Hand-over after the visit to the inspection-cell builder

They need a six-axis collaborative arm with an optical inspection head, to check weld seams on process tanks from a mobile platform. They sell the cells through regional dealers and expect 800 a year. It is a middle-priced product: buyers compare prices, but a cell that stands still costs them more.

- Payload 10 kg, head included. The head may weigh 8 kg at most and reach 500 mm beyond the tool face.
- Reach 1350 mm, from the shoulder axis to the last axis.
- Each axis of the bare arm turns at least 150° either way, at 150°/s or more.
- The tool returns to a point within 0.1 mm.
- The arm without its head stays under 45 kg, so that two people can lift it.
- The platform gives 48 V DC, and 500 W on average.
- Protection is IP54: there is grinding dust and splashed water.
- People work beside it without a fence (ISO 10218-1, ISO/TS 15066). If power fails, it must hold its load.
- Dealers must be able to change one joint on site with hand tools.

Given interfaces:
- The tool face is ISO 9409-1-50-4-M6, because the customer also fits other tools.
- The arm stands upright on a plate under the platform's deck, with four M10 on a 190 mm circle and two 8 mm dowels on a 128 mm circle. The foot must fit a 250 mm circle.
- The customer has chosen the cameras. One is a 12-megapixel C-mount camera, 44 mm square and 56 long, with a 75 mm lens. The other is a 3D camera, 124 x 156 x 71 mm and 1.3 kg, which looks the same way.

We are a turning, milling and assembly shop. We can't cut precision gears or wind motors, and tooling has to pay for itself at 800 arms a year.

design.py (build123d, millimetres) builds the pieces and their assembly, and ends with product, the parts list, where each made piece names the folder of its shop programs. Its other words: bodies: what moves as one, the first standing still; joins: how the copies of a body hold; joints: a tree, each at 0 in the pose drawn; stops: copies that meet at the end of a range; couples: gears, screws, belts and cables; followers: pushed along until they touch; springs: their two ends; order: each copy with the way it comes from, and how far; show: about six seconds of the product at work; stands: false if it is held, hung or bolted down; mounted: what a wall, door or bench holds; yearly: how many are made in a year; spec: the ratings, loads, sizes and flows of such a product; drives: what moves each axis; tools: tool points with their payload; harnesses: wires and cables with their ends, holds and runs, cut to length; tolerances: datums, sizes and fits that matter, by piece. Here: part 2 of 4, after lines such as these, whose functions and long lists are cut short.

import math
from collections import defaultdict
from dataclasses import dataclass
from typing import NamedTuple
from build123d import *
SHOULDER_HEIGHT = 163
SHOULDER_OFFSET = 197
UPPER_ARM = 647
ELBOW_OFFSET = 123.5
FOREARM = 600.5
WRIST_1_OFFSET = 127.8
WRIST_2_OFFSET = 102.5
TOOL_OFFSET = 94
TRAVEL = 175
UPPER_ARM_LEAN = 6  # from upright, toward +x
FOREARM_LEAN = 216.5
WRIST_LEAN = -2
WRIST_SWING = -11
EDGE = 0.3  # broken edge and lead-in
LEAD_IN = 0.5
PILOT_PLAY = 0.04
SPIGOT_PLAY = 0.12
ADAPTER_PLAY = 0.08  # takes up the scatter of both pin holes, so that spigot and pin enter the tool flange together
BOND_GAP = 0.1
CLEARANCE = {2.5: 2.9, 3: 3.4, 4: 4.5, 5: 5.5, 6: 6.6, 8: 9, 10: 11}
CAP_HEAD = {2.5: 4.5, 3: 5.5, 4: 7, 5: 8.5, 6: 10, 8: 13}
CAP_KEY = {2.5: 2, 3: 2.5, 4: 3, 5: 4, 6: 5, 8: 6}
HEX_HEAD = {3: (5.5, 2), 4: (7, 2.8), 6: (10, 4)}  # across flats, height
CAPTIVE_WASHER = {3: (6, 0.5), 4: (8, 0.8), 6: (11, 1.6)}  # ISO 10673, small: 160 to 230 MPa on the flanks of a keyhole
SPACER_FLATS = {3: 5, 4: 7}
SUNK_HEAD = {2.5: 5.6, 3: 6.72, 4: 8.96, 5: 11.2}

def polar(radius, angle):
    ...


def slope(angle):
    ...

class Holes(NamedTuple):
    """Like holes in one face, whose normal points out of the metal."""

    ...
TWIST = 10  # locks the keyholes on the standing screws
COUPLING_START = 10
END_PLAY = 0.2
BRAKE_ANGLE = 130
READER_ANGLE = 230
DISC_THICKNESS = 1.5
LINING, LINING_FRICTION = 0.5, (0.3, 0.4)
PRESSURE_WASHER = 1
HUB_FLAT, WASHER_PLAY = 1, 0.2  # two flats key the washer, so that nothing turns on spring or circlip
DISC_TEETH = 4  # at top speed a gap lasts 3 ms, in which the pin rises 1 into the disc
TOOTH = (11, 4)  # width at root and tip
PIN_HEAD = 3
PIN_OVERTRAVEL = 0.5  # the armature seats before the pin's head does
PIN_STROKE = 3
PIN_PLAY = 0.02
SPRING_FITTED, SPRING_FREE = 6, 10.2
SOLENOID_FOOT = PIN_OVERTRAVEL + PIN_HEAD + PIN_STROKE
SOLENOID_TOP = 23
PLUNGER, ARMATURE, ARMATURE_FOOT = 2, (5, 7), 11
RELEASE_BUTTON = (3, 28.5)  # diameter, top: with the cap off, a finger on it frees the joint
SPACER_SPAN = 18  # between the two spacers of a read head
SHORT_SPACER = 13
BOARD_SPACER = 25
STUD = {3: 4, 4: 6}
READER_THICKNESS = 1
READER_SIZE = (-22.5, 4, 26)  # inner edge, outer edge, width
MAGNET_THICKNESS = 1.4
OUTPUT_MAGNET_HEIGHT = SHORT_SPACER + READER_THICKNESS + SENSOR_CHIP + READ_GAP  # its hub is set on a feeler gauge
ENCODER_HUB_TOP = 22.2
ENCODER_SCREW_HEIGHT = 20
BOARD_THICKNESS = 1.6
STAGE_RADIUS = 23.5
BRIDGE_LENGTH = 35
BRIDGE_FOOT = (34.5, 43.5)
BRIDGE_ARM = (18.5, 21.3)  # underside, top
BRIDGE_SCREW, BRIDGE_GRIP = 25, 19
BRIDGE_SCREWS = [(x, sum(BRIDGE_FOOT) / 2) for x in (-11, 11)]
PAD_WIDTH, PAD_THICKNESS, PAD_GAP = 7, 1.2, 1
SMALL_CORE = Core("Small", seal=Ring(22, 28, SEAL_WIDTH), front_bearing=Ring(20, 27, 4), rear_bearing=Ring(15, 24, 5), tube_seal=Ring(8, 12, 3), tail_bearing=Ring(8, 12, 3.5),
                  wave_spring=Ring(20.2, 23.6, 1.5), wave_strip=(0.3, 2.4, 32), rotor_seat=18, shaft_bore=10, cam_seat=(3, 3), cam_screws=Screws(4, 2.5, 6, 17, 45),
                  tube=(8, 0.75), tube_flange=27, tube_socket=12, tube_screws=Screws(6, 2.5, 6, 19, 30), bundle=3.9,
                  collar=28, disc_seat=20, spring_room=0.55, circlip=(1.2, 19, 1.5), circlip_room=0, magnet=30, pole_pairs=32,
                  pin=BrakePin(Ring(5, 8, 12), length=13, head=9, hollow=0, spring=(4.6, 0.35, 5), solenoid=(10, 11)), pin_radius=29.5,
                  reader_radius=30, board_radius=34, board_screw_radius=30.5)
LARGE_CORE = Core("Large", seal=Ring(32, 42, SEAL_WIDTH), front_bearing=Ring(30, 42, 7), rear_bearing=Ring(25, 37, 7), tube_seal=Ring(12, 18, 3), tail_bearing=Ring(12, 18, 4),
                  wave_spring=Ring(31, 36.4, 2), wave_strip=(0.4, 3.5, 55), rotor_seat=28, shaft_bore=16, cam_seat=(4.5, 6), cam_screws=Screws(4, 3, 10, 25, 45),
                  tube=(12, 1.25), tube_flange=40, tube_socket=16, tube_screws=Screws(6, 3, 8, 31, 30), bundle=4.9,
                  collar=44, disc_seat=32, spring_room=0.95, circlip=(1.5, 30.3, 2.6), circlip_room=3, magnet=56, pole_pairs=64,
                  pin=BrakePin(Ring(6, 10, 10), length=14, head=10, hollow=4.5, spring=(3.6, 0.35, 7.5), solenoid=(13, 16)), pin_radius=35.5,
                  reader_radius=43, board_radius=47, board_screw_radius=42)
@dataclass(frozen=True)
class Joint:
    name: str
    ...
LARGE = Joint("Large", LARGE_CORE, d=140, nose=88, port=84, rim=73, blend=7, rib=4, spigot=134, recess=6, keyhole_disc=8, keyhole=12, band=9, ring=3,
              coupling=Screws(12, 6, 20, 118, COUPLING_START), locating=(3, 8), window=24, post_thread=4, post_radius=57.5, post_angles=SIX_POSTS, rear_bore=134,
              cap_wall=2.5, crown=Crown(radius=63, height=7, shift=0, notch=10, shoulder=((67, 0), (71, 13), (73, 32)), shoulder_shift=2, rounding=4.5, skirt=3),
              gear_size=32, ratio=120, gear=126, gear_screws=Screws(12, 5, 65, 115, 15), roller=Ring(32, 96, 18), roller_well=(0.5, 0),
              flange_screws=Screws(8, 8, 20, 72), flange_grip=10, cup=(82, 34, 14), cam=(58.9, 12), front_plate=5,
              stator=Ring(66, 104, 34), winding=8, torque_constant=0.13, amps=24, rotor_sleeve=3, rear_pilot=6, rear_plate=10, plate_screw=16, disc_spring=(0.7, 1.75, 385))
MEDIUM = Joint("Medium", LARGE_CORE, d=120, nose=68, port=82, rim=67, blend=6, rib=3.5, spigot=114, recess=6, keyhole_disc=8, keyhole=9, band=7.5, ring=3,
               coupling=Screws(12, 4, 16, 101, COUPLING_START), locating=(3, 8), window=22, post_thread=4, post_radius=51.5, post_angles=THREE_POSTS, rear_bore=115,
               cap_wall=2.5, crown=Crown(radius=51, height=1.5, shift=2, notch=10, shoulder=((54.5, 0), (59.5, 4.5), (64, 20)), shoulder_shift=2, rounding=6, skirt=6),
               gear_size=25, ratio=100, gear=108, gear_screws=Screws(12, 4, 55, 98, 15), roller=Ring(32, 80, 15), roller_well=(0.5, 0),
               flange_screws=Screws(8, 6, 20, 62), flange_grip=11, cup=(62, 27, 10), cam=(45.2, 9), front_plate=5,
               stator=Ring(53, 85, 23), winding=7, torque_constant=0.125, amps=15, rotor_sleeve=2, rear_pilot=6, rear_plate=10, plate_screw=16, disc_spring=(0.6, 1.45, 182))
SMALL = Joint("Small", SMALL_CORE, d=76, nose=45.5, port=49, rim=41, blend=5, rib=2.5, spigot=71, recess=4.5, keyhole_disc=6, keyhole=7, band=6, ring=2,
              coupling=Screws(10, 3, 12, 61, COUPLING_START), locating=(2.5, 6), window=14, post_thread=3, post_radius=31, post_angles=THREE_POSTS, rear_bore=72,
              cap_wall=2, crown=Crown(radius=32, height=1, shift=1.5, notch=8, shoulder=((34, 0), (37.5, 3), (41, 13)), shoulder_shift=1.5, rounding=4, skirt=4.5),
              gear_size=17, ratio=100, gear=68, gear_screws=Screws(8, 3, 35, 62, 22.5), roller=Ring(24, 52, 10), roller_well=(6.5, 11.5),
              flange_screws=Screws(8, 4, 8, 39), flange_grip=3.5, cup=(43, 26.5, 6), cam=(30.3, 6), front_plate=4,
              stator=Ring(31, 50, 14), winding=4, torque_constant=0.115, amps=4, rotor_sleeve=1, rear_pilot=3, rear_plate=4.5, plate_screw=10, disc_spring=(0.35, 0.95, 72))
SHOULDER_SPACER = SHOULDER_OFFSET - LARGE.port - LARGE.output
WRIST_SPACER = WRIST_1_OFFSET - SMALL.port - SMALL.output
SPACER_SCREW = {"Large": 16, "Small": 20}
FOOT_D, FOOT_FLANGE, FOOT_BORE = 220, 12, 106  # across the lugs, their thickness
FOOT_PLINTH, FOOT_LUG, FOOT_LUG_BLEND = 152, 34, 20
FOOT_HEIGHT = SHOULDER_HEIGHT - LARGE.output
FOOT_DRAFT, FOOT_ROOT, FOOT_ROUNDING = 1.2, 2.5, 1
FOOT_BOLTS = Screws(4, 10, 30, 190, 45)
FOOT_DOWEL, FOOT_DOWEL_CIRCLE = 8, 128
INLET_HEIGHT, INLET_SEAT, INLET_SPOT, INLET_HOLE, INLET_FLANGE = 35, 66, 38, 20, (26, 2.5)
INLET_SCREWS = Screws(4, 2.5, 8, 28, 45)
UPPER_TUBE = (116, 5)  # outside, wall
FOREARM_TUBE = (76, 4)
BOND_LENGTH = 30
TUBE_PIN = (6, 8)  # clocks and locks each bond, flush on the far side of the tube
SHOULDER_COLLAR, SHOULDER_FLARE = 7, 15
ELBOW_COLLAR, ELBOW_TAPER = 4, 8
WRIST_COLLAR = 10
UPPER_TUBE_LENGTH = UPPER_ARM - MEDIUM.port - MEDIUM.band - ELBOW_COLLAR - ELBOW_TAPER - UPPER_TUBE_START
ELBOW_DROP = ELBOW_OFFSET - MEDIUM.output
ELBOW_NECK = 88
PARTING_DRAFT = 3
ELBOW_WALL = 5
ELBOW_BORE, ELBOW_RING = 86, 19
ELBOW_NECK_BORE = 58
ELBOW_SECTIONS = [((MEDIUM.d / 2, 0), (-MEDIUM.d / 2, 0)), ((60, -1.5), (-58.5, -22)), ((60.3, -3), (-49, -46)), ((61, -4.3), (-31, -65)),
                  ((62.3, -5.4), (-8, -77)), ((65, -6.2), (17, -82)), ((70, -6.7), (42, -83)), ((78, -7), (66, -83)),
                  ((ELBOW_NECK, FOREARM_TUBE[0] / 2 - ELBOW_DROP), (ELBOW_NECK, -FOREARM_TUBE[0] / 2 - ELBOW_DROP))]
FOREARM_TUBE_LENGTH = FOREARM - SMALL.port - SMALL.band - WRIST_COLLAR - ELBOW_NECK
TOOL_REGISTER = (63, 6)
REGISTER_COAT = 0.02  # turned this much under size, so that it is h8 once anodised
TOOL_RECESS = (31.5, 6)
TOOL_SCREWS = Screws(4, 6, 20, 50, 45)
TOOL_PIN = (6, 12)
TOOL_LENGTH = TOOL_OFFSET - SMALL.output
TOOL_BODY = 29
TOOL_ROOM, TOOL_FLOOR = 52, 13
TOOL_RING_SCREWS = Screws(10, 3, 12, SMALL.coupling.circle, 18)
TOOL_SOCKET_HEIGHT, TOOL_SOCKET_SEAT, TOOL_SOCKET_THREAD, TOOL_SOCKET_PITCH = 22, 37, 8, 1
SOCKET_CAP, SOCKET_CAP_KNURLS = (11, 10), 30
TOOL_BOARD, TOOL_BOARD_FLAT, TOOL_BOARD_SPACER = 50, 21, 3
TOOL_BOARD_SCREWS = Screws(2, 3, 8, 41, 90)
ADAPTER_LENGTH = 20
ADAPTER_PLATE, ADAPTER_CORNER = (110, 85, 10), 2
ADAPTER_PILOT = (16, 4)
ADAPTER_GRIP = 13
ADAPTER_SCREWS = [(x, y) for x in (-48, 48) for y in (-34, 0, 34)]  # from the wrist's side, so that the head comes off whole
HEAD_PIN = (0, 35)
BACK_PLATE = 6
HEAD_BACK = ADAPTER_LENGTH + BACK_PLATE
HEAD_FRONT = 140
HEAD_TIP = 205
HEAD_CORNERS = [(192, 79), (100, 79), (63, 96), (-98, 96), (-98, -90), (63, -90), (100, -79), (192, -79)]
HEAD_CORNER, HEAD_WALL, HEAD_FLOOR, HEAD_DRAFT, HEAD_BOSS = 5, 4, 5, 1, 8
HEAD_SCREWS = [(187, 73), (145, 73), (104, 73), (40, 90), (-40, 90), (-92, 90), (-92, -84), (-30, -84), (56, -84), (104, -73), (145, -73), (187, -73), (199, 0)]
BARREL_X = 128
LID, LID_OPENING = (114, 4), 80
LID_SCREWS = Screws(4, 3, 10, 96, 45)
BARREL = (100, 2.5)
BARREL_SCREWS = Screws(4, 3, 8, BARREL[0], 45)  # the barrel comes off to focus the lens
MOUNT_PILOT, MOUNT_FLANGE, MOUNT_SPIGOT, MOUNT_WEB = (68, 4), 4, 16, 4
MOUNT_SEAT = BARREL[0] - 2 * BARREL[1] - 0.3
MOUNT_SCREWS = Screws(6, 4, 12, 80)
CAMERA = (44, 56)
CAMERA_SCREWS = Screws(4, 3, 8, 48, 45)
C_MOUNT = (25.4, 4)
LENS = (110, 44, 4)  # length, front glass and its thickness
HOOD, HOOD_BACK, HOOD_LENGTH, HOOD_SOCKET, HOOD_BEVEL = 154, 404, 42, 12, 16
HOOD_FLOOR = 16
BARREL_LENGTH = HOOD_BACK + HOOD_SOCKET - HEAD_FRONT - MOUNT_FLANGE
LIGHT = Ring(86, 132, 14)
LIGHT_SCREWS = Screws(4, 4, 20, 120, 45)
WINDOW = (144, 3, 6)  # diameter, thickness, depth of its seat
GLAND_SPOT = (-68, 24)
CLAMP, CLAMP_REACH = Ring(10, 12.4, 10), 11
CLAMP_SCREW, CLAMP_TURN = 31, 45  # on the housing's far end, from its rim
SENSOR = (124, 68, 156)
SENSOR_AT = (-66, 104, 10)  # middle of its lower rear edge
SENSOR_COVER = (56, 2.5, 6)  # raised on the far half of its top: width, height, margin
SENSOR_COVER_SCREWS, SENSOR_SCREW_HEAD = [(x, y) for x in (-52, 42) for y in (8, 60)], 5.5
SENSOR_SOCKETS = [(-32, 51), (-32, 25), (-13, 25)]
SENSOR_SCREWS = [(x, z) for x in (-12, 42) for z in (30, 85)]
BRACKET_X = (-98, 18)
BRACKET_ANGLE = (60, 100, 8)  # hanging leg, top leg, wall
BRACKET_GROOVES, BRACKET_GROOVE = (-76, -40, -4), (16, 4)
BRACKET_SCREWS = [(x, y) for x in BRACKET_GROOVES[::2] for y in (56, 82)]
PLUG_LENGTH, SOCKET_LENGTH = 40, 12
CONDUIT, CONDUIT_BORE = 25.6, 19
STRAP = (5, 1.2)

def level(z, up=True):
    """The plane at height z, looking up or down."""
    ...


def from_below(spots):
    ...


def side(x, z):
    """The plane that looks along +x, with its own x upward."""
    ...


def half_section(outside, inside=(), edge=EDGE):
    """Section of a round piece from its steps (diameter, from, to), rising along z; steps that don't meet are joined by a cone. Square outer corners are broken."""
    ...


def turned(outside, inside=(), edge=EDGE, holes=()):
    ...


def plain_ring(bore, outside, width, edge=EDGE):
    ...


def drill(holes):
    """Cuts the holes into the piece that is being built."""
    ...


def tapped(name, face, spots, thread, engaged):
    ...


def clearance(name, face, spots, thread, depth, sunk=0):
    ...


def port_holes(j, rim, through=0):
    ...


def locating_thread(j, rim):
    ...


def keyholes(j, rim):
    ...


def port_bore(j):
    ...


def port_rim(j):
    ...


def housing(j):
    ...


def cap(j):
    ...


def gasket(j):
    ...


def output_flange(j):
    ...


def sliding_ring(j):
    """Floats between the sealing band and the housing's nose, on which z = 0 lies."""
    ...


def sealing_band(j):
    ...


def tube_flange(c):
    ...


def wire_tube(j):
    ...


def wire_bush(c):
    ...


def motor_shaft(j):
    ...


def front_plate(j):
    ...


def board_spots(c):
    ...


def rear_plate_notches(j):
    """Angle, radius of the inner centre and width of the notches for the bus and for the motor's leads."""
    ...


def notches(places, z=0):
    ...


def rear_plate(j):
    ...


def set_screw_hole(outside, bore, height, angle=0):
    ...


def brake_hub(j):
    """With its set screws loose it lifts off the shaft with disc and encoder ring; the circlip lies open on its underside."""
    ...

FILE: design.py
def brake_disc(c):
    (root, tip), start = TOOTH, c.collar / 2
    height = c.tooth_tip - start
    with BuildPart() as piece:
        with BuildSketch():
            Circle(start + 2)
            with PolarLocations(start, DISC_TEETH, BRAKE_ANGLE + 180 / DISC_TEETH):
                Polygon((0, -root / 2), (height, -tip / 2), (height, tip / 2), (0, root / 2), align=None)
            Circle(c.disc_seat / 2 + 0.1, mode=Mode.SUBTRACT)
        extrude(amount=DISC_THICKNESS)
    return piece.part


def brake_lining(c):
    return plain_ring(c.disc_seat + WASHER_PLAY, c.collar, LINING, edge=0)


def pressure_washer(c):
    bore = c.disc_seat + WASHER_PLAY
    with BuildPart() as piece:
        with BuildSketch():
            Circle(c.collar / 2)
            with BuildSketch(mode=Mode.SUBTRACT):
                Circle(bore / 2)
                Rectangle(c.collar, bore - 2 * HUB_FLAT, mode=Mode.INTERSECT)
        extrude(amount=PRESSURE_WASHER)
    return piece.part


def disc_spring(j):
    """Its rim is drawn a little into the washer that it presses."""
    c, thickness = j.core, j.disc_spring[0]
    return turned([(c.collar, 0.15 - thickness, 0.15)], [(c.disc_seat + 0.2, -c.spring_room, thickness - c.spring_room)], edge=0)


def snap_ring(c):
    thickness, groove, _ = c.circlip
    with BuildPart() as piece:
        with BuildSketch():
            Circle(0.62 * groove)
            Circle(groove / 2, mode=Mode.SUBTRACT)
            with Locations((c.disc_seat / 2, 0)):
                Rectangle(8, 2, mode=Mode.SUBTRACT)
        extrude(amount=thickness)
    return piece.part


def magnet_ring(c):
    return plain_ring(c.hub_seat, c.magnet, MAGNET_THICKNESS, 0.1)


def encoder_hub_holes(c):
    return [set_screw_hole(c.tube[0] + 9, c.tube[0], ENCODER_SCREW_HEIGHT)]


def encoder_hub(c):
    seat = OUTPUT_MAGNET_HEIGHT + MAGNET_THICKNESS
    return turned([(c.hub_seat - PILOT_PLAY, OUTPUT_MAGNET_HEIGHT, seat), (c.collar, seat, seat + 1.2), (c.tube[0] + 9, seat + 1.2, ENCODER_HUB_TOP)],
                  [(c.tube[0] + PILOT_PLAY / 2, OUTPUT_MAGNET_HEIGHT, ENCODER_HUB_TOP)], holes=encoder_hub_holes(c))


def brake_pin(c, stock=0):
    """The plunger only pushes on its flat head, so the teeth load the bush alone. stock is left on the shank for grinding."""
    pin, shank = c.pin, c.pin.bush.bore - PIN_PLAY
    seat = pin.hollow - pin.length
    return turned([(shank + 2 * stock, -pin.length, stock - EDGE), (shank + 2 * EDGE, 0, 0), (pin.head, 0, PIN_HEAD)],
                  [(pin.spring[0] + 0.4, -pin.length, seat), (0, seat, PIN_HEAD)] if pin.hollow else (), 0.2)


def pin_bush(c):
    bore, outside, length = c.pin.bush
    return plain_ring(bore, outside + 0.02, length, 0.4)


def brake_spring(c):
    outside, wire, _ = c.pin.spring
    return plain_ring(outside - 2 * wire, outside, SPRING_FITTED, edge=0)


def brake_solenoid(c):
    room = ARMATURE_FOOT + ARMATURE[1] + PIN_STROKE
    with BuildPart() as piece:
        with BuildSketch(level(SOLENOID_FOOT)):
            RectangleRounded(*c.pin.solenoid, 1)
        extrude(amount=SOLENOID_TOP - SOLENOID_FOOT)
        with BuildSketch(level(SHORT_SPACER)):
            SlotCenterToCenter(c.pin.span, 6, rotation=90)
            with GridLocations(0, c.pin.span, 1, 2):
                Circle(CLEARANCE[3] / 2, mode=Mode.SUBTRACT)
        extrude(amount=READER_THICKNESS)
        revolve(half_section([(PLUNGER + 0.1, SOLENOID_FOOT, ARMATURE_FOOT), (ARMATURE[0] + 0.1, ARMATURE_FOOT, room), (RELEASE_BUTTON[0] + 0.1, room, SOLENOID_TOP)], edge=0), Axis.Z, mode=Mode.SUBTRACT)
    return piece.part


def make_solenoid_plunger():
    top = ARMATURE_FOOT + ARMATURE[1]
    return turned([(PLUNGER, PIN_OVERTRAVEL + PIN_HEAD, ARMATURE_FOOT), (ARMATURE[0], ARMATURE_FOOT, top), (RELEASE_BUTTON[0], top, RELEASE_BUTTON[1])])


def heat_bridge_section():
    (inner, outer), (under, top) = BRIDGE_FOOT, BRIDGE_ARM
    near, far, seat = STAGE_RADIUS - PAD_WIDTH / 2, STAGE_RADIUS + PAD_WIDTH / 2, BOARD_SPACER - PAD_GAP
    return [(inner, 0), (outer, 0), (outer, top), (far, top), (far, seat), (near, seat), (near, under), (inner, under)]


def heat_bridge_holes():
    return [clearance("screw holes", level(BRIDGE_ARM[1]), BRIDGE_SCREWS, 3, BRIDGE_ARM[1], BRIDGE_ARM[1] - BRIDGE_GRIP)]


def make_heat_bridge():
    with BuildPart() as piece:
        with BuildSketch(Plane.YZ):
            Polygon(*heat_bridge_section(), align=None)
        extrude(amount=BRIDGE_LENGTH / 2, both=True)
        drill(heat_bridge_holes())
    return piece.part


def make_thermal_pad():
    with BuildPart() as piece:
        with BuildSketch():
            Rectangle(BRIDGE_LENGTH, PAD_WIDTH)
        extrude(amount=PAD_THICKNESS)
    return piece.part


def make_encoder_read_head():
    inner, outer, width = READER_SIZE
    with BuildPart() as piece:
        with BuildSketch() as outline:
            Polygon((inner, -6), (inner + 8, -width / 2), (outer - 2, -width / 2), (outer, -6), (outer, 6), (outer - 2, width / 2), (inner + 8, width / 2), (inner, 6), align=None)
            fillet(outline.vertices(), 2)
            with GridLocations(0, SPACER_SPAN, 1, 2):
                Circle(1.6, mode=Mode.SUBTRACT)
        extrude(amount=READER_THICKNESS)
    return piece.part


def board_notches(c):
    """Ways for the leads and the release button, and on the small board for the cap's posts."""
    ways = [(BRAKE_ANGLE, c.pin_radius + 1, 6), (READER_ANGLE, c.reader_radius + 2, 10)]
    if c is SMALL_CORE:
        ways += rear_plate_notches(SMALL) + [(angle, SMALL.post_radius, 7) for angle in SMALL.post_angles]
    return ways


def drive_board(c):
    with BuildPart() as piece:
        with BuildSketch():
            Circle(c.board_radius)
            Circle(c.bush_seat / 2, mode=Mode.SUBTRACT)
            with Locations(*board_spots(c)):
                Circle(1.6, mode=Mode.SUBTRACT)
        extrude(amount=BOARD_THICKNESS)
        extrude(notches(board_notches(c)), amount=BOARD_THICKNESS, mode=Mode.SUBTRACT)
    return piece.part


# ================================================================ The pieces of the three joint sizes
def make_large_housing():
    return housing(LARGE)


def make_large_cap():
    return cap(LARGE)


def make_large_cap_gasket():
    return gasket(LARGE)


def make_large_output_flange():
    return output_flange(LARGE)


def make_large_sliding_ring():
    return sliding_ring(LARGE)


def make_large_sealing_band():
    return sealing_band(LARGE)


def make_large_wire_tube():
    return wire_tube(LARGE)


def make_large_motor_shaft():
    return motor_shaft(LARGE)


def make_large_front_plate():
    return front_plate(LARGE)


def make_large_rear_plate():
    return rear_plate(LARGE)


def make_large_tube_flange():
    return tube_flange(LARGE_CORE)


def make_large_wire_bush():
    return wire_bush(LARGE_CORE)


def make_large_brake_hub():
    return brake_hub(LARGE)


def make_large_brake_pin():
    return brake_pin(LARGE_CORE)


def make_large_brake_spring():
    return brake_spring(LARGE_CORE)


def make_large_brake_disc():
    return brake_disc(LARGE_CORE)


def make_large_pressure_washer():
    return pressure_washer(LARGE_CORE)


def make_large_encoder_hub():
    return encoder_hub(LARGE_CORE)


def make_large_drive_board():
    return drive_board(LARGE_CORE)


def make_medium_housing():
    return housing(MEDIUM)


def make_medium_cap():
    return cap(MEDIUM)


def make_medium_cap_gasket():
    return gasket(MEDIUM)


def make_medium_output_flange():
    return output_flange(MEDIUM)


def make_medium_sliding_ring():
    return sliding_ring(MEDIUM)


def make_medium_sealing_band():
    return sealing_band(MEDIUM)


def make_medium_wire_tube():
    return wire_tube(MEDIUM)


def make_medium_motor_shaft():
    return motor_shaft(MEDIUM)


def make_medium_front_plate():
    return front_plate(MEDIUM)


def make_medium_rear_plate():
    return rear_plate(MEDIUM)


def make_medium_drive_board():
    return drive_board(MEDIUM.core)


def make_small_housing():
    return housing(SMALL)


def make_small_cap():
    return cap(SMALL)


def make_small_cap_gasket():
    return gasket(SMALL)


def make_small_output_flange():
    return output_flange(SMALL)


def make_small_sliding_ring():
    return sliding_ring(SMALL)


def make_small_sealing_band():
    return sealing_band(SMALL)


def make_small_wire_tube():
    return wire_tube(SMALL)


def make_small_motor_shaft():
    return motor_shaft(SMALL)


def make_small_front_plate():
    return front_plate(SMALL)


def make_small_rear_plate():
    return rear_plate(SMALL)


def make_small_tube_flange():
    return tube_flange(SMALL_CORE)


def make_small_wire_bush():
    return wire_bush(SMALL_CORE)


def make_small_brake_hub():
    return brake_hub(SMALL)


def make_small_brake_pin():
    return brake_pin(SMALL_CORE)


def make_small_brake_spring():
    return brake_spring(SMALL_CORE)


def make_small_brake_disc():
    return brake_disc(SMALL_CORE)


def make_small_pressure_washer():
    return pressure_washer(SMALL_CORE)


def make_small_encoder_hub():
    return encoder_hub(SMALL_CORE)


def make_small_drive_board():
    return drive_board(SMALL_CORE)


# ================================================================ Foot and links
def foot_rim():
    """Turned so that the socket lies midway between two coupling threads."""
    return level(FOOT_HEIGHT).rotated((0, 0, 180 / LARGE.coupling.count - COUPLING_START))


def foot_holes():
    inlet, sole = side(INLET_SEAT, INLET_HEIGHT), level(0, up=False)
    spot_depth, (threads, locating) = FOOT_PLINTH / 2 - INLET_SEAT, port_holes(LARGE, foot_rim())
    return [clearance("mounting holes", sole, FOOT_BOLTS.spots, FOOT_BOLTS.thread, FOOT_FLANGE),
            Holes("dowel holes", sole, [polar(FOOT_DOWEL_CIRCLE / 2, angle) for angle in (90, 270)], FOOT_DOWEL, 6, "reamed"),
            Holes("socket hole", inlet.offset(spot_depth), [(0, 0)], INLET_HOLE, (FOOT_PLINTH - FOOT_BORE) / 2 + 2, counterbore=(INLET_SPOT, spot_depth)),
            tapped("socket threads", inlet, INLET_SCREWS.spots, INLET_SCREWS.thread, INLET_SCREWS.length - INLET_FLANGE[1]),
            locating._replace(face=locating.face.offset(LEAD_IN), depth=locating.depth + LEAD_IN), threads]


def foot_body():
    """The column on its plinth with four lugs, as cast."""
    column = FOOT_HEIGHT - FOOT_FLANGE
    with BuildPart() as body:
        with BuildSketch() as plinth:
            Circle(FOOT_PLINTH / 2)
            for angle in FOOT_BOLTS.angles[:2]:
                SlotOverall(FOOT_D, FOOT_LUG, rotation=angle)
            fillet([v for v in plinth.vertices() if Vector(v).length < FOOT_PLINTH / 2 + 1 and abs(v.Y) > 1], FOOT_LUG_BLEND)
        extrude(amount=FOOT_FLANGE, taper=PARTING_DRAFT)
        fillet(body.edges().group_by(Axis.Z)[-1], FOOT_ROUNDING)
        with Locations((0, 0, FOOT_FLANGE)):
            Cone(LARGE.d / 2 + column * slope(FOOT_DRAFT), LARGE.d / 2, column, align=(Align.CENTER, Align.CENTER, Align.MIN))
        fillet(body.faces().filter_by(Plane.XY).sort_by(Axis.Z)[1].inner_wires()[0].edges(), FOOT_ROOT)
    return body.part


def foot_bores():
    """Diameter and height of each corner, from the sole upward."""
    seat = FOOT_HEIGHT - LARGE.recess
    return [(FOOT_BORE + 2 * LEAD_IN, 0), (FOOT_BORE, LEAD_IN), (FOOT_BORE, seat), (LARGE.spigot, seat), (LARGE.spigot, FOOT_HEIGHT - LEAD_IN), (LARGE.spigot + 2 * LEAD_IN, FOOT_HEIGHT)]


def make_foot():
    with BuildPart() as piece:
        add(foot_body())
        chamfer(piece.faces().sort_by(Axis.Z)[0].edges(), LEAD_IN)
        revolve(half_section([(d, z, z) for d, z in foot_bores()], edge=0), Axis.Z, mode=Mode.SUBTRACT)
        drill(foot_holes())
    return piece.part


def make_foot_socket():
    width, thickness = INLET_FLANGE
    with BuildPart() as piece:
        with BuildSketch():
            RectangleRounded(width, width, 3)
        extrude(amount=thickness)
        revolve(half_section([(INLET_HOLE - 0.2, -14, 0), (21, 0, 8), (23, 8, 20)]), Axis.Z)
        drill([clearance("screw holes", level(thickness), INLET_SCREWS.spots, INLET_SCREWS.thread, thickness), Holes("mouth", level(20), [(0, 0)], 19, 12, "flat")])
        with BuildSketch(level(8)):
            with PolarLocations(5.5, 6):
                Circle(1)
        extrude(amount=9)
    return piece.part


def spacer_rim(j, length):
    """A spacer's own port is turned half a pitch, so that its threads lie between its screws."""
    return level(length).rotated((0, 0, 180 / j.coupling.count))


def spacer_grip(j):
    return SPACER_SCREW[j.name] - j.coupling_reach - 0.2


def spacer_holes(j, length):
    return [clearance("spacer screws", level(length - j.recess), j.coupling.spots, j.coupling.thread, length, length - spacer_grip(j)),
            *port_holes(j, spacer_rim(j, length), length if length < 2 * j.coupling_reach else 0), locating_thread(j, Plane.XY)]


def port_spacer(j, length):
    return turned([(j.spigot - SPIGOT_PLAY, -j.recess, END_PLAY), (j.d, END_PLAY, length)],
                  [(port_bore(j), -j.recess, length - j.recess), (j.spigot, length - j.recess, length)], holes=spacer_holes(j, length))


def make_shoulder_spacer():
    return port_spacer(LARGE, SHOULDER_SPACER)


def make_wrist_spacer():
    return port_spacer(SMALL, WRIST_SPACER)


def fitting_neck(j):
    """Clear of the tips of an open spanner as it swings."""
    return j.coupling.circle - 2 * HEX_HEAD[j.coupling.thread][0]


def fitting_bore(j, size):
    return min(fitting_neck(j), size[0] - 2 * size[1]) - 2 * size[1]


def tube_seat(size):
    """The ends of a tube are bored to this."""
    return size[0] - 2 * size[1] + 1


def tube_pin_hole(d, z, angle):
    return Holes("pin hole", Plane(Rot(0, 0, angle) * side(d / 2, z).location), [(0, 0)], TUBE_PIN[0], TUBE_PIN[1], "reamed")


def link_tube_holes(size, length):
    return [tube_pin_hole(size[0], z, 90) for z in (BOND_LENGTH / 2, length - BOND_LENGTH / 2)]


def link_tube(size, length):
    seat, depth = tube_seat(size), BOND_LENGTH + 1
    return turned([(size[0], 0, length)], [(seat + 2 * LEAD_IN, 0, 0), (seat, LEAD_IN, depth), (size[0] - 2 * size[1], depth, length - depth),
                                           (seat, length - depth, length - LEAD_IN), (seat + 2 * LEAD_IN, length, length)], 0, link_tube_holes(size, length))


def fitting_holes(j, size, end):
    return [locating_thread(j, Plane.XY), tube_pin_hole(tube_seat(size), end + BOND_LENGTH / 2, 180 if j is SMALL else 0)]


def tube_fitting(j, size, collar, taper):
    """Keyhole disc, spanner groove, collar, the cove that blends into the tube, and the spigot that is bonded into it."""
    back, end = j.keyhole_disc - j.recess, j.band + collar + taper
    neck, spigot = fitting_neck(j), size[0] - 2 * size[1]
    flare = [(size[0], end, end)] if taper else []
    with BuildPart() as piece:
        revolve(half_section([(j.spigot - SPIGOT_PLAY, -j.recess, back), (neck, back, j.band), (j.d, j.band, j.band + collar), *flare, (tube_seat(size) - BOND_GAP, end, end + BOND_LENGTH)],
                             [(fitting_bore(j, size), -j.recess, end), (spigot - 2 * size[1] + 2, end, end + BOND_LENGTH)], LEAD_IN), Axis.Z)
        if taper:
            with BuildSketch(Plane.XZ):
                with BuildLine():
                    cove = TangentArc((size[0] / 2, end), (j.d / 2, end - taper), tangent=(0, -1))
                    Polyline(cove @ 1, (j.d / 2, end), cove @ 0)
                make_face()
            revolve(axis=Axis.Z, mode=Mode.SUBTRACT)
        extrude(keyholes(j, Plane.XY), amount=j.keyhole_disc, mode=Mode.SUBTRACT)
        drill(fitting_holes(j, size, end))
    return piece.part


def make_shoulder_fitting():
    return tube_fitting(LARGE, UPPER_TUBE, SHOULDER_COLLAR, SHOULDER_FLARE)


def make_elbow_fitting():
    return tube_fitting(MEDIUM, UPPER_TUBE, ELBOW_COLLAR, ELBOW_TAPER)


def make_wrist_fitting():
    return tube_fitting(SMALL, FOREARM_TUBE, WRIST_COLLAR, 0)


def make_upper_arm_tube():
    return link_tube(UPPER_TUBE, UPPER_TUBE_LENGTH)


def make_forearm_tube():
    return link_tube(FOREARM_TUBE, FOREARM_TUBE_LENGTH)


def elbow_bend(walls=(0,) * len(ELBOW_SECTIONS)):
    """The bend from the elbow joint's flange to the forearm, each section less its wall."""
    sections = []
    for ((x0, z0), (x1, z1)), wall in zip(ELBOW_SECTIONS, walls):
        inner, outer = Vector(x0, 0, z0), Vector(x1, 0, z1)
        plane, radius = Plane((inner + outer) / 2, inner - outer, (inner - outer).cross(Vector(0, 1, 0))), (inner - outer).length / 2 - wall
        sections.append(Wire([Edge.make_spline([plane.from_local_coords(polar(way * radius, angle)) for angle in range(0, 181, 15)],
                                               [Vector(0, end * way, 0) - plane.x_dir * way * slope(PARTING_DRAFT) for end in (1, -1)]) for way in (1, -1)]))
    return Solid.make_loft(sections)


def elbow_room():
    """What the sand core leaves; the wall thickens toward the neck."""
    neck_wall = (FOREARM_TUBE[0] - ELBOW_NECK_BORE) / 2 - 0.5
    with BuildPart() as room:
        add(elbow_bend([ELBOW_WALL] * (len(ELBOW_SECTIONS) - 2) + [(ELBOW_WALL + neck_wall) / 2, neck_wall]))
        with BuildSketch(side(ELBOW_NECK - 2, -ELBOW_DROP)):
            Circle(ELBOW_NECK_BORE / 2)
        extrude(amount=2 * BOND_LENGTH)
        with BuildSketch(level(-ELBOW_RING)):
            Circle(MEDIUM.d / 2 - 2)
        extrude(amount=ELBOW_RING, mode=Mode.SUBTRACT)
        with BuildSketch(level(-ELBOW_RING - 8)):
            Circle(ELBOW_BORE / 2)
        extrude(amount=ELBOW_RING + 8 + BOND_LENGTH)
    return room.part


def elbow_holes():
    pin = Holes("pin hole", level(tube_seat(FOREARM_TUBE) / 2 - ELBOW_DROP), [(ELBOW_NECK + BOND_LENGTH / 2, 0)], *TUBE_PIN, "reamed")
    return [*port_holes(MEDIUM, Plane.XY.rotated((0, 0, 180))), pin]

def make_elbow():
    with BuildPart() as piece:
        add(elbow_bend())
        with BuildSketch(side(ELBOW_NECK, -ELBOW_DROP)):
            Circle((tube_seat(FOREARM_TUBE) - BOND_GAP) / 2)
        extrude(amount=BOND_LENGTH)
        chamfer(piece.faces().sort_by(Axis.X)[-1].edges(), LEAD_IN)
        add(elbow_room(), mode=Mode.SUBTRACT)
        with BuildSketch():
            Circle(MEDIUM.spigot / 2)
        extrude(amount=-MEDIUM.recess, mode=Mode.SUBTRACT)
        drill(elbow_holes())
    return piece.part


# ================================================================ Tool end, with z from the tool face back toward the wrist
def tool_flange_holes():
    face, ring = level(0, up=False), TOOL_RING_SCREWS
    spot_depth = SMALL.d / 2 - TOOL_SOCKET_SEAT
    return [tapped("tool threads", face, TOOL_SCREWS.spots, TOOL_SCREWS.thread, TOOL_SCREWS.length - ADAPTER_GRIP),
            Holes("pin hole", face, [(TOOL_SCREWS.circle / 2, 0)], TOOL_PIN[0], TOOL_PIN[1] / 2 + 0.5, "reamed"),
            tapped("ring threads", level(TOOL_BODY), ring.spots, ring.thread, ring.length - tool_ring_web()),
            tapped("board threads", level(TOOL_FLOOR), TOOL_BOARD_SCREWS.spots, 3, TOOL_BOARD_SCREWS.length - BOARD_THICKNESS - TOOL_BOARD_SPACER),
            Holes("socket thread", side(SMALL.d / 2, TOOL_SOCKET_HEIGHT), [(0, 0)], TOOL_SOCKET_THREAD, (SMALL.d - TOOL_ROOM) / 2 + 0.5, "tapped through", (12, spot_depth),
                  fine=TOOL_SOCKET_PITCH)]


def make_tool_flange():
    register, height = TOOL_REGISTER
    with BuildPart() as piece:
        revolve(half_section([(register - REGISTER_COAT, 0, height), (SMALL.d - 3, height, height), (SMALL.d, height + 1.5, TOOL_BODY)],
                             [(TOOL_RECESS[0], 0, TOOL_RECESS[1]), (0, TOOL_RECESS[1], TOOL_FLOOR), (TOOL_ROOM, TOOL_FLOOR, TOOL_BODY)], LEAD_IN), Axis.Z)
        drill(tool_flange_holes())
    return piece.part


def tool_ring_web():
    return TOOL_LENGTH - SMALL.recess - TOOL_BODY


def tool_ring_holes():
    ring = TOOL_RING_SCREWS._replace(start=TOOL_RING_SCREWS.start + COUPLING_START)
    return [Holes("ring screws", level(TOOL_LENGTH - SMALL.recess), ring.spots, CLEARANCE[ring.thread], tool_ring_web(), countersink=SUNK_HEAD[ring.thread]),
            *port_holes(SMALL, level(TOOL_LENGTH), tool_ring_web())]


def make_tool_ring():
    seat = TOOL_LENGTH - SMALL.recess
    return turned([(TOOL_ROOM - PILOT_PLAY, TOOL_BODY - 1.5, TOOL_BODY), (SMALL.d, TOOL_BODY, TOOL_LENGTH)],
                  [(TOOL_ROOM - 3, TOOL_BODY - 1.5, seat), (SMALL.spigot, seat, TOOL_LENGTH)], holes=tool_ring_holes())


def make_tool_board():
    with BuildPart() as piece:
        with BuildSketch():
            Circle(TOOL_BOARD / 2)
            with Locations((TOOL_BOARD_FLAT, 0)):
                Rectangle(TOOL_BOARD, TOOL_BOARD, align=(Align.MIN, Align.CENTER), mode=Mode.SUBTRACT)
            with Locations(*TOOL_BOARD_SCREWS.spots):
                Circle(1.6, mode=Mode.SUBTRACT)
        extrude(amount=BOARD_THICKNESS)
    return piece.part


def make_tool_board_spacer():
    return plain_ring(3.2, 6, TOOL_BOARD_SPACER)


def make_tool_socket():
    return turned([(TOOL_SOCKET_THREAD, -7, 0), (11, 0, 2), (TOOL_SOCKET_THREAD, 2, 9)], holes=[Holes("mouth", level(9), [(0, 0)], 5.5, 6, "flat")])


def make_tool_socket_cap():
    d, length = SOCKET_CAP
    with BuildPart() as piece:
        revolve(half_section([(d, 0, length)], [(TOOL_SOCKET_THREAD, 0, length - 2), (0, length - 2, length)], LEAD_IN), Axis.Z)
        with BuildSketch():
            with PolarLocations(d / 2, SOCKET_CAP_KNURLS):
                Rectangle(0.5, 0.5, rotation=45)
        extrude(amount=length, mode=Mode.SUBTRACT)
    return piece.part


# ================================================================ Inspection head
def adapter_holes():
    back = level(ADAPTER_LENGTH - ADAPTER_PLATE[2], up=False)
    return [clearance("tool screws", level(ADAPTER_LENGTH), TOOL_SCREWS.spots, TOOL_SCREWS.thread, ADAPTER_LENGTH, ADAPTER_LENGTH - ADAPTER_GRIP),
            Holes("head pin hole", level(ADAPTER_LENGTH), [HEAD_PIN], TOOL_PIN[0], TOOL_PIN[1] / 2 + 1, "reamed"),
            clearance("head screws", back, from_below(ADAPTER_SCREWS), 5, ADAPTER_PLATE[2]),
            Holes("pin hole", level(0, up=False), [(0, TOOL_SCREWS.circle / 2)], TOOL_PIN[0], TOOL_PIN[1] / 2, "reamed")]


def adapter_blank():
    width, height, thickness = ADAPTER_PLATE
    neck = ADAPTER_LENGTH - thickness
    return turned([(TOOL_RECESS[0] - ADAPTER_PLAY, -4, 0), (TOOL_REGISTER[0] + 2, 0, neck), (math.ceil(math.hypot(width, height)) + 2, neck, ADAPTER_LENGTH),
                   (ADAPTER_PILOT[0] - PILOT_PLAY, ADAPTER_LENGTH, ADAPTER_LENGTH + ADAPTER_PILOT[1])], edge=LEAD_IN)


def make_head_adapter():
    with BuildPart() as piece:
        add(adapter_blank())
        with BuildSketch():
            RectangleRounded(*ADAPTER_PLATE[:2], ADAPTER_CORNER)
        extrude(amount=2 * ADAPTER_LENGTH, both=True, mode=Mode.INTERSECT)
        drill(adapter_holes())
    return piece.part


def head_outline(z, inset=0):
    with BuildSketch(level(z)) as outline:
        with BuildLine():
            Polyline(*HEAD_CORNERS)
            ThreePointArc(HEAD_CORNERS[-1], (HEAD_TIP, 0), HEAD_CORNERS[0])
        make_face()
        if inset:
            offset(amount=-inset, kind=Kind.INTERSECTION)
        fillet(outline.vertices(), HEAD_CORNER)
    return outline.sketch


def on_barrel(spots):
    return [(BARREL_X + x, y) for x, y in spots]


def back_plate_threads():
    return [Holes("bracket threads", level(0, up=False), from_below(BRACKET_SCREWS), 5, BACK_PLATE, "tapped through"),
            Holes("gland thread", level(0, up=False), from_below([GLAND_SPOT]), 12, BACK_PLATE, "tapped through")]


def back_plate_holes():
    face = level(0, up=False)
    return [Holes("adapter threads", face, from_below(ADAPTER_SCREWS), 5, BACK_PLATE, "tapped through"),
            Holes("lid threads", face, on_barrel(LID_SCREWS.spots), LID_SCREWS.thread, BACK_PLATE, "tapped through"),
            Holes("housing screws", face, from_below(HEAD_SCREWS), CLEARANCE[4], BACK_PLATE, countersink=SUNK_HEAD[4]), *back_plate_threads(),
            Holes("pilot", face, [(0, 0)], ADAPTER_PILOT[0], BACK_PLATE + 1, "reamed"), Holes("pin hole", face, from_below([HEAD_PIN]), TOOL_PIN[0] + 0.05, BACK_PLATE + 1, "reamed")]


def back_plate_blank():
    with BuildPart() as blank:
        extrude(head_outline(0), amount=BACK_PLATE)
        with BuildSketch():
            with Locations((BARREL_X, 0)):
                Circle(LID_OPENING / 2)
        extrude(amount=BACK_PLATE, mode=Mode.SUBTRACT)
    return blank.part


def make_head_back_plate():
    with BuildPart() as piece:
        add(back_plate_blank())
        chamfer(piece.faces().sort_by(Axis.Z)[0].outer_wire().edges(), LEAD_IN)
        drill(back_plate_holes())
    return piece.part


def lid_holes():
    return [Holes("screw holes", level(0, up=False), LID_SCREWS.spots, CLEARANCE[LID_SCREWS.thread], LID[1], countersink=SUNK_HEAD[LID_SCREWS.thread])]


def make_head_lid():
    return turned([(LID[0], 0, LID[1])], edge=0, holes=lid_holes())


def head_room():
    depth, wall = HEAD_FRONT - HEAD_BACK - HEAD_FLOOR, head_outline(0).wire()
    with BuildPart() as room:
        extrude(head_outline(0, HEAD_WALL), amount=depth, taper=HEAD_DRAFT)
        fillet(room.edges().group_by(Axis.Z)[-1], HEAD_CORNER / 2)
        with BuildSketch():
            for spot in HEAD_SCREWS:
                SlotCenterPoint(wall.closest_points(Vector(spot))[0], spot, HEAD_BOSS)
        extrude(amount=depth, taper=-HEAD_DRAFT, mode=Mode.SUBTRACT)
    return room.part.solids().sort_by(SortBy.VOLUME)[-1]


def head_housing_holes():
    front = level(HEAD_FRONT - HEAD_BACK)
    return [tapped("back plate threads", level(0, up=False), from_below(HEAD_SCREWS), 4, 16 - BACK_PLATE),
            clearance("mount screws", front, on_barrel(MOUNT_SCREWS.spots), MOUNT_SCREWS.thread, HEAD_FLOOR)]


def clamp_thread():
    lean = slope(HEAD_DRAFT)
    wall = Plane((min(HEAD_CORNERS)[0] + CLAMP_SCREW * lean, 0, CLAMP_SCREW), (lean, 0, 1), (-1, 0, lean))
    return Holes("clamp thread", wall, [(0, 0)], 4, HEAD_WALL + EDGE, "tapped through")


def make_head_housing():
    with BuildPart() as piece:
        extrude(head_outline(0), amount=HEAD_FRONT - HEAD_BACK, taper=HEAD_DRAFT)
        add(head_room(), mode=Mode.SUBTRACT)
        drill(head_housing_holes() + [clamp_thread(), Holes("mount pilot", level(HEAD_FRONT - HEAD_BACK), [(BARREL_X, 0)], MOUNT_PILOT[0], HEAD_FLOOR)])
    return piece.part


def camera_mount_holes():
    return [tapped("housing threads", level(0, up=False), MOUNT_SCREWS.spots, MOUNT_SCREWS.thread, MOUNT_SCREWS.length - HEAD_FLOOR),
            clearance("camera screws", level(-MOUNT_PILOT[1], up=False), CAMERA_SCREWS.spots, CAMERA_SCREWS.thread, MOUNT_WEB),
            Holes("lead hole", level(-MOUNT_PILOT[1], up=False), [(0, CAMERA[0] / 2 + 5)], 8, MOUNT_WEB)]


def round_the_barrel(d, z):
    return [Plane(Rot(0, 0, angle) * side(d / 2, z).location) for angle in BARREL_SCREWS.angles]


def barrel_threads():
    return [tapped("barrel thread", face, [(0, 0)], BARREL_SCREWS.thread, BARREL_SCREWS.length - BARREL[1]) for face in round_the_barrel(MOUNT_SEAT, MOUNT_FLANGE + MOUNT_SPIGOT / 2)]


def make_camera_mount():
    pilot, back = MOUNT_PILOT[0], -MOUNT_PILOT[1]
    end = MOUNT_FLANGE + MOUNT_SPIGOT
    return turned([(pilot - 0.2, back, 0), (BARREL[0], 0, MOUNT_FLANGE), (MOUNT_SEAT, MOUNT_FLANGE, end)],
                  [(34, back, back + MOUNT_WEB), (pilot - 5, back + MOUNT_WEB, end)], LEAD_IN, camera_mount_holes() + barrel_threads())


def barrel_holes():
    thread = BARREL_SCREWS.thread
    return [Holes("barrel screw", face, [(0, 0)], CLEARANCE[thread], BARREL[1] + 0.5, countersink=SUNK_HEAD[thread]) for face in round_the_barrel(BARREL[0], MOUNT_SPIGOT / 2)]


def make_barrel():
    return turned([(BARREL[0], 0, BARREL_LENGTH)], [(BARREL[0] - 2 * BARREL[1], 0, BARREL_LENGTH)], 0, barrel_holes())


def hood_holes():
    return [tapped("light threads", level(HOOD_FLOOR), LIGHT_SCREWS.spots, LIGHT_SCREWS.thread, LIGHT_SCREWS.length - LIGHT.width)]


def make_hood():
    seat = HOOD_LENGTH - WINDOW[2]
    return turned([(HOOD - 2 * HOOD_BEVEL, 0, 0), (HOOD, HOOD_BEVEL / 2, HOOD_LENGTH - 2), (HOOD - 3, HOOD_LENGTH, HOOD_LENGTH)],
                  [(BARREL[0] + 3 * BOND_GAP, 0, HOOD_SOCKET), (BARREL[0] - 2 * BARREL[1], HOOD_SOCKET, HOOD_FLOOR), (WINDOW[0] - 6, HOOD_FLOOR, seat), (WINDOW[0] + 0.6, seat, HOOD_LENGTH)],
                  LEAD_IN, hood_holes())


def camera_threads():
    return [tapped("mount threads", Plane.XY, CAMERA_SCREWS.spots, CAMERA_SCREWS.thread, CAMERA_SCREWS.length - MOUNT_WEB)]


def make_camera():
    with BuildPart() as piece:
        with BuildSketch():
            RectangleRounded(CAMERA[0], CAMERA[0], 3)
        extrude(amount=-CAMERA[1])
        drill(camera_threads() + [Holes("C mount", Plane.XY, [(0, 0)], C_MOUNT[0], C_MOUNT[1] + 4, "flat")])
    return piece.part


def make_lens():
    length, glass, thickness = LENS
    return turned([(C_MOUNT[0], -C_MOUNT[1], 0), (32, 0, 12), (44, 12, 50), (47, 50, 70), (44, 70, 85), (50, 85, length)],
                  [(20, -C_MOUNT[1], 12), (glass - 4, *[length - 2 * thickness] * 2), (glass, length - 2 * thickness, length)])


def make_lens_glass():
    length, glass, thickness = LENS
    return turned([(glass, length - 2 * thickness, length - thickness)])


def make_ring_light():
    return turned([(LIGHT.outside, 0, LIGHT.width)], [(LIGHT.bore, 0, LIGHT.width / 3), (LIGHT.bore + 20, LIGHT.width, LIGHT.width)],
                  holes=[clearance("screw holes", level(LIGHT.width), LIGHT_SCREWS.spots, LIGHT_SCREWS.thread, LIGHT.width)])


def make_window():
    return turned([(WINDOW[0], 0, WINDOW[1])])


def sensor_underside(drop=0):
    """The face on which the 3D camera stands, looking down, in the camera's own coordinates."""
    return Plane((0, -drop, 0), (1, 0, 0), (0, -1, 0))


def bracket_holes():
    wall = BRACKET_ANGLE[2]
    under = Plane(Pos(SENSOR_AT) * sensor_underside(wall).location)
    floor = level(ADAPTER_LENGTH - wall + BRACKET_GROOVE[1], up=False)
    return [clearance("plate screws", floor, from_below(BRACKET_SCREWS), 5, wall - BRACKET_GROOVE[1]), clearance("camera screws", under, SENSOR_SCREWS, 5, wall, 5.2)]


def make_sensor_bracket():
    hang, reach, wall = BRACKET_ANGLE
    top, back = SENSOR_AT[1], ADAPTER_LENGTH - wall
    with BuildPart() as piece:
        with BuildSketch(Plane.YZ.offset(BRACKET_X[0])):
            Polygon((top, back), (top, back + reach), (top - wall, back + reach), (top - wall, back + wall), (top - hang, back + wall), (top - hang, back), align=None)
        extrude(amount=BRACKET_X[1] - BRACKET_X[0])
        with Locations(*[(x, top - hang / 2, back) for x in BRACKET_GROOVES]):
            Box(BRACKET_GROOVE[0], hang, 2 * BRACKET_GROOVE[1], mode=Mode.SUBTRACT)
        drill(bracket_holes())
    return piece.part


def sensor_threads():
    return [tapped("bracket threads", sensor_underside(), SENSOR_SCREWS, 5, 8)]


def sensor_socket_threads():
    return [tapped("socket threads", level(0, up=False), from_below(SENSOR_SOCKETS), 12, 5)]


def make_3d_camera():
    (width, height, length), (cover, rise, margin) = SENSOR, SENSOR_COVER
    half = width / 2
    with BuildPart() as piece:
        with BuildSketch(sensor_underside()):
            Polygon((-half + 2, 0), (half - 12, 0), (half, 28), (half, length), (-half, length), (-half, 28), align=None)
        extrude(amount=-height)
        chamfer(piece.edges().filter_by(Plane.XZ) + piece.edges().filter_by(Axis.Y).group_by(Axis.Z)[-1], 2.5)
        with BuildSketch(sensor_underside(-height)):
            with Locations((-cover / 2, length / 2)):
                RectangleRounded(cover, length - 2 * margin, rise)
        extrude(amount=-rise)
        with BuildSketch():
            with Locations(*SENSOR_COVER_SCREWS):
                Circle(SENSOR_SCREW_HEAD / 2)
                RegularPolygon(1, 6, major_radius=False, mode=Mode.SUBTRACT)
        extrude(amount=-1.5)
        drill(sensor_threads() + sensor_socket_threads() + [Holes("windows", level(length), [(x, height / 2) for x in (-36, 0, 36)], 26, 2, "flat")])
    return piece.part


def make_camera_socket():
    with BuildPart() as piece:
        revolve(half_section([(12, -5, SOCKET_LENGTH)]), Axis.Z)
        with BuildSketch():
            RegularPolygon(7.5, 6, major_radius=False)
        extrude(amount=3)
    return piece.part


def make_camera_plug():
    return turned([(14.5, -6, 6), (12, 6, 9), (15, 9, 26), (9, 32, PLUG_LENGTH - 6)], [(12, -6, 0), (0, 0, PLUG_LENGTH - 6)])


def make_cable_gland():
    with BuildPart() as piece:
        revolve(half_section([(12, -8, 5.5), (16.7, 5.5, 16.5), (12, 22, 22)], edge=0), Axis.Z)
        with BuildSketch():
            RegularPolygon(7.5, 6, major_radius=False)
        extrude(amount=3.5)
        drill([Holes("cable way", level(22), [(0, 0)], 5, 30)])
    return piece.part


def make_cable_clamp():
    tab = CLAMP.outside - CLAMP.bore
    with BuildPart() as piece:
        with BuildSketch(Plane.XZ):
            with Locations((-CLAMP_REACH, 0)):
                Rectangle(CLAMP_REACH + CLAMP.width / 2, tab, align=(Align.MIN, Align.MIN))
            with Locations((-CLAMP_REACH, CLAMP.outside / 2)):
                Circle(CLAMP.outside / 2)
                Circle(CLAMP.bore / 2, mode=Mode.SUBTRACT)
        extrude(amount=CLAMP.width / 2, both=True)
        drill([clearance("screw hole", level(tab), [(0, 0)], 4, tab)])
    return piece.part


def strap(s):
    width, thickness = STRAP
    with BuildPart() as piece:
        with Locations((s.d / 2, 0)):
            Box(s.waist + thickness, 2 * thickness, width - thickness, align=(Align.MIN, Align.CENTER, Align.CENTER))
        for place, d in ((Pos(), s.d), (s.eye, CONDUIT)):
            with Locations(place):
                Cylinder(d / 2 + thickness, width)
                Cylinder(d / 2, 2 * width, mode=Mode.SUBTRACT)
        with Locations(Rot(0, 0, s.lock - s.angle) * Pos((s.d + thickness) / 2, 0)):
            Box(5, 7, width + 2, align=(Align.MIN, Align.CENTER, Align.CENTER))
    return piece.part


# ================================================================ Standard parts
def key_socket(z, flats):
    with BuildSketch(level(z)) as sketch:
        RegularPolygon(flats / 2, 6, major_radius=False)
    return sketch.sketch


def cap_screw(thread, length):
    with BuildPart() as piece:
        revolve(half_section([(thread, -length, 0), (CAP_HEAD[thread], 0, thread)], edge=0.1 * thread), Axis.Z)
        extrude(key_socket(thread, CAP_KEY[thread]), amount=-0.55 * thread, mode=Mode.SUBTRACT)
    return piece.part


def hexagon_screw(thread, length):
    """With its captive washer, whose underside lies at z = 0."""
    (flats, height), (washer, thickness) = HEX_HEAD[thread], CAPTIVE_WASHER[thread]
    with BuildPart() as piece:
        revolve(half_section([(thread, thickness - length, thickness)], edge=0.1 * thread), Axis.Z)
        revolve(half_section([(washer, 0, thickness)], edge=0), Axis.Z)
        extrude(key_socket(thickness, flats), amount=height)
    return piece.part


def countersunk_screw(thread, length):
    with BuildPart() as piece:
        revolve(half_section([(thread, -length, (thread - SUNK_HEAD[thread]) / 2), (SUNK_HEAD[thread], 0, 0)]), Axis.Z)
        extrude(key_socket(0, CAP_KEY[thread] - 0.5), amount=-0.4 * thread, mode=Mode.SUBTRACT)
    return piece.part


def set_screw(thread, length):
    with BuildPart() as piece:
        revolve(half_section([(thread, -length, 0)]), Axis.Z)
        extrude(key_socket(0, thread / 2), amount=-length / 2, mode=Mode.SUBTRACT)
    return piece.part


def dowel_pin(d, length):
    return turned([(d + 0.01, 0, length)])


def hexagon_spacer(thread, length):
    with BuildPart() as piece:
        extrude(key_socket(0, SPACER_FLATS[thread]), amount=length)
        revolve(half_section([(thread, -STUD[thread], 1)]), Axis.Z)
        drill([Holes("thread", level(length), [(0, 0)], thread, 8, "flat")])
    return piece.part


# ================================================================ Where everything stands
def leaning(angle):
    return Vector(math.sin(math.radians(angle)), 0, math.cos(math.radians(angle)))


ACROSS, UP = Vector(0, 1, 0), Vector(0, 0, 1)
UPPER_WAY, FOREARM_WAY, WRIST_WAY = leaning(UPPER_ARM_LEAN), leaning(FOREARM_LEAN), leaning(WRIST_LEAN)
TOOL_WAY = leaning(WRIST_LEAN - 90).rotate(Axis((0, 0, 0), WRIST_WAY), WRIST_SWING)
BASE_AT = UP * SHOULDER_HEIGHT
SHOULDER_AT = BASE_AT + ACROSS * SHOULDER_OFFSET
ELBOW_AT = SHOULDER_AT + UPPER_WAY * UPPER_ARM
FOREARM_AT = ELBOW_AT - ACROSS * ELBOW_OFFSET
WRIST_1_AT = FOREARM_AT + FOREARM_WAY * FOREARM
WRIST_2_AT = WRIST_1_AT + ACROSS * WRIST_1_OFFSET
WRIST_3_AT = WRIST_2_AT + WRIST_WAY * WRIST_2_OFFSET
TOOL_AT = WRIST_3_AT + TOOL_WAY * TOOL_OFFSET
FOOT_FRAME = Plane((0, 0, 0), ACROSS, UP).location
UPPER_FRAME = Plane(SHOULDER_AT, ACROSS.cross(UPPER_WAY), UPPER_WAY).location
ELBOW_FRAME = Plane(ELBOW_AT - ACROSS * MEDIUM.output, FOREARM_WAY, ACROSS).location
FOREARM_FRAME = Plane(FOREARM_AT, ACROSS.cross(FOREARM_WAY), FOREARM_WAY).location
TOOL_FRAME = Plane(TOOL_AT, -WRIST_WAY, -TOOL_WAY).location
TOOL_RING_FRAME = TOOL_FRAME * Rot(0, 0, -COUPLING_START)
HEAD_FRAME = Plane(TOOL_AT, WRIST_WAY.cross(TOOL_WAY), TOOL_WAY).location


class Module(NamedTuple):
    name: str
    size: Joint
    frame: Location
    case: str  # the link that carries the housing
    output: str  # the link that carries the flange
    pose: float  # from the arm's upright zero, about the module's z
    rating: tuple  # rated and peak N m, degrees a second
    travel: float = TRAVEL

    port = property(lambda m: m.frame * port_rim(m.size).location)


LINKS = ["base", "shoulder", "upper arm", "forearm", "wrist 1", "wrist 2", "tool"]
MODULES = [Module("J1", LARGE, Plane(BASE_AT, ACROSS, UP).location, "shoulder", "base", 0, (280, 450, 178)),
           Module("J2", LARGE, Plane(SHOULDER_AT, UPPER_WAY, ACROSS).location, "upper arm", "shoulder", UPPER_ARM_LEAN, (280, 450, 178)),
           # The elbow module turns 175 degrees each way like the others, but past 170 the first wrist housing strikes the shoulder's, so its range ends there;
           # from 165 on the wrist's caps can meet the shoulder too, which the controller's collision model prevents
           Module("J3", MEDIUM, Plane(ELBOW_AT, -UPPER_WAY, ACROSS).location, "upper arm", "forearm", FOREARM_LEAN - UPPER_ARM_LEAN - 360, (140, 200, 223), 170),
           Module("J4", SMALL, Plane(WRIST_1_AT, -FOREARM_WAY, -ACROSS).location, "forearm", "wrist 1", FOREARM_LEAN - WRIST_LEAN - 360, (34, 70, 178)),
           Module("J5", SMALL, Plane(WRIST_2_AT, -ACROSS, -WRIST_WAY).location, "wrist 1", "wrist 2", -90 - WRIST_SWING, (34, 70, 237)),
           Module("J6", SMALL, Plane(WRIST_3_AT, -WRIST_WAY, -TOOL_WAY).location, "wrist 2", "tool", 0, (34, 70, 237))]
J1, J2, J3, J4, J5, J6 = MODULES
# The port that each output flange is coupled to
COUPLED_TO = {"J1": FOOT_FRAME * foot_rim().location, "J2": J1.port * spacer_rim(LARGE, SHOULDER_SPACER).location, "J3": ELBOW_FRAME * Rot(0, 0, 180),
              "J4": J5.port * spacer_rim(SMALL, WRIST_SPACER).location, "J5": J6.port, "J6": TOOL_RING_FRAME * Pos(0, 0, TOOL_LENGTH)}

places, bodies, named = defaultdict(list), defaultdict(list, {link: [] for link in LINKS}), {}
joins, joints, stops, couples, followers, drives, springs, order = [], [], [], [], [], [], [], []


def point(frame, *local):
    return [round(v, 3) for v in Plane(frame).from_local_coords(local)]


def way(frame, *local):
    plane = Plane(frame)
    return [round(v, 6) for v in (plane.from_local_coords(local) - plane.origin).normalized()]


def copy(piece, body, place):
    places[piece].append(place)
    bodies[body].append(f"{piece}-{len(places[piece])}")
    return bodies[body][-1]


def step(copies, frame, side=1, travel=60):
    """The copies come in along the frame's z, from that side."""
    return {"put": [copies] if isinstance(copies, str) else copies, "from": way(frame, 0, 0, side), "travel": travel}


def group(name, first, *steps):
    order.append({"group": name, "steps": [{"put": [first] if isinstance(first, str) else first}, *steps]})
    return "@" + name


def screwed(body, frame, holes, thread, length, lift=0, kind="Cap screw", lock="thread lock"):
    """Puts a screw into each of the holes, its head lift above their face."""
    face = frame * holes.face.location
    height = lift - (holes.counterbore[1] if holes.counterbore else 0)
    return step([copy(f"{kind} M{thread}x{length}, {lock}", body, face * Pos(x, y, height)) for x, y in holes.spots], face, travel=length + 15)


def ring_of(z, spots, up=True):
    return Holes("screws", level(z, up), spots if up else from_below(spots), 0, 0)


def standing_screws(j, body, port):
    """A nylon patch keeps each at its height until the coupling is made, and doesn't cure meanwhile."""
    return screwed(body, port, port_holes(j, Plane.XY)[0], j.coupling.thread, j.coupling.length, j.keyhole_disc, "Coupling screw", "nylon patch")


def locating_screw(j, body, port):
    return screwed(body, port, port_holes(j, Plane.XY)[1], *j.locating)


def coupled(j, what, port, body, brings_port=False):
    """Passes the keyholes over the standing screws, twists them home and fits the locating screw."""
    # The standing screws stay loose until then, and are tightened with an open-jaw torque spanner through the gap while the band is rolled back
    sign = -1 if brings_port else 1
    return [step(what, port, sign, 40) | {"turn": {"at": point(port, 0, 0, 0), "axis": way(port, 0, 0, 1), "angle": -sign * TWIST}},
            locating_screw(j, body, port)]


def spaced(piece, m, length):
    spacer = copy(piece, m.case, m.port)
    return [step(spacer, m.port), locating_screw(m.size, m.case, m.port), screwed(m.case, m.port, spacer_holes(m.size, length)[0], m.size.coupling.thread, SPACER_SCREW[m.size.name]),
            standing_screws(m.size, m.case, m.port * spacer_rim(m.size, length).location)]
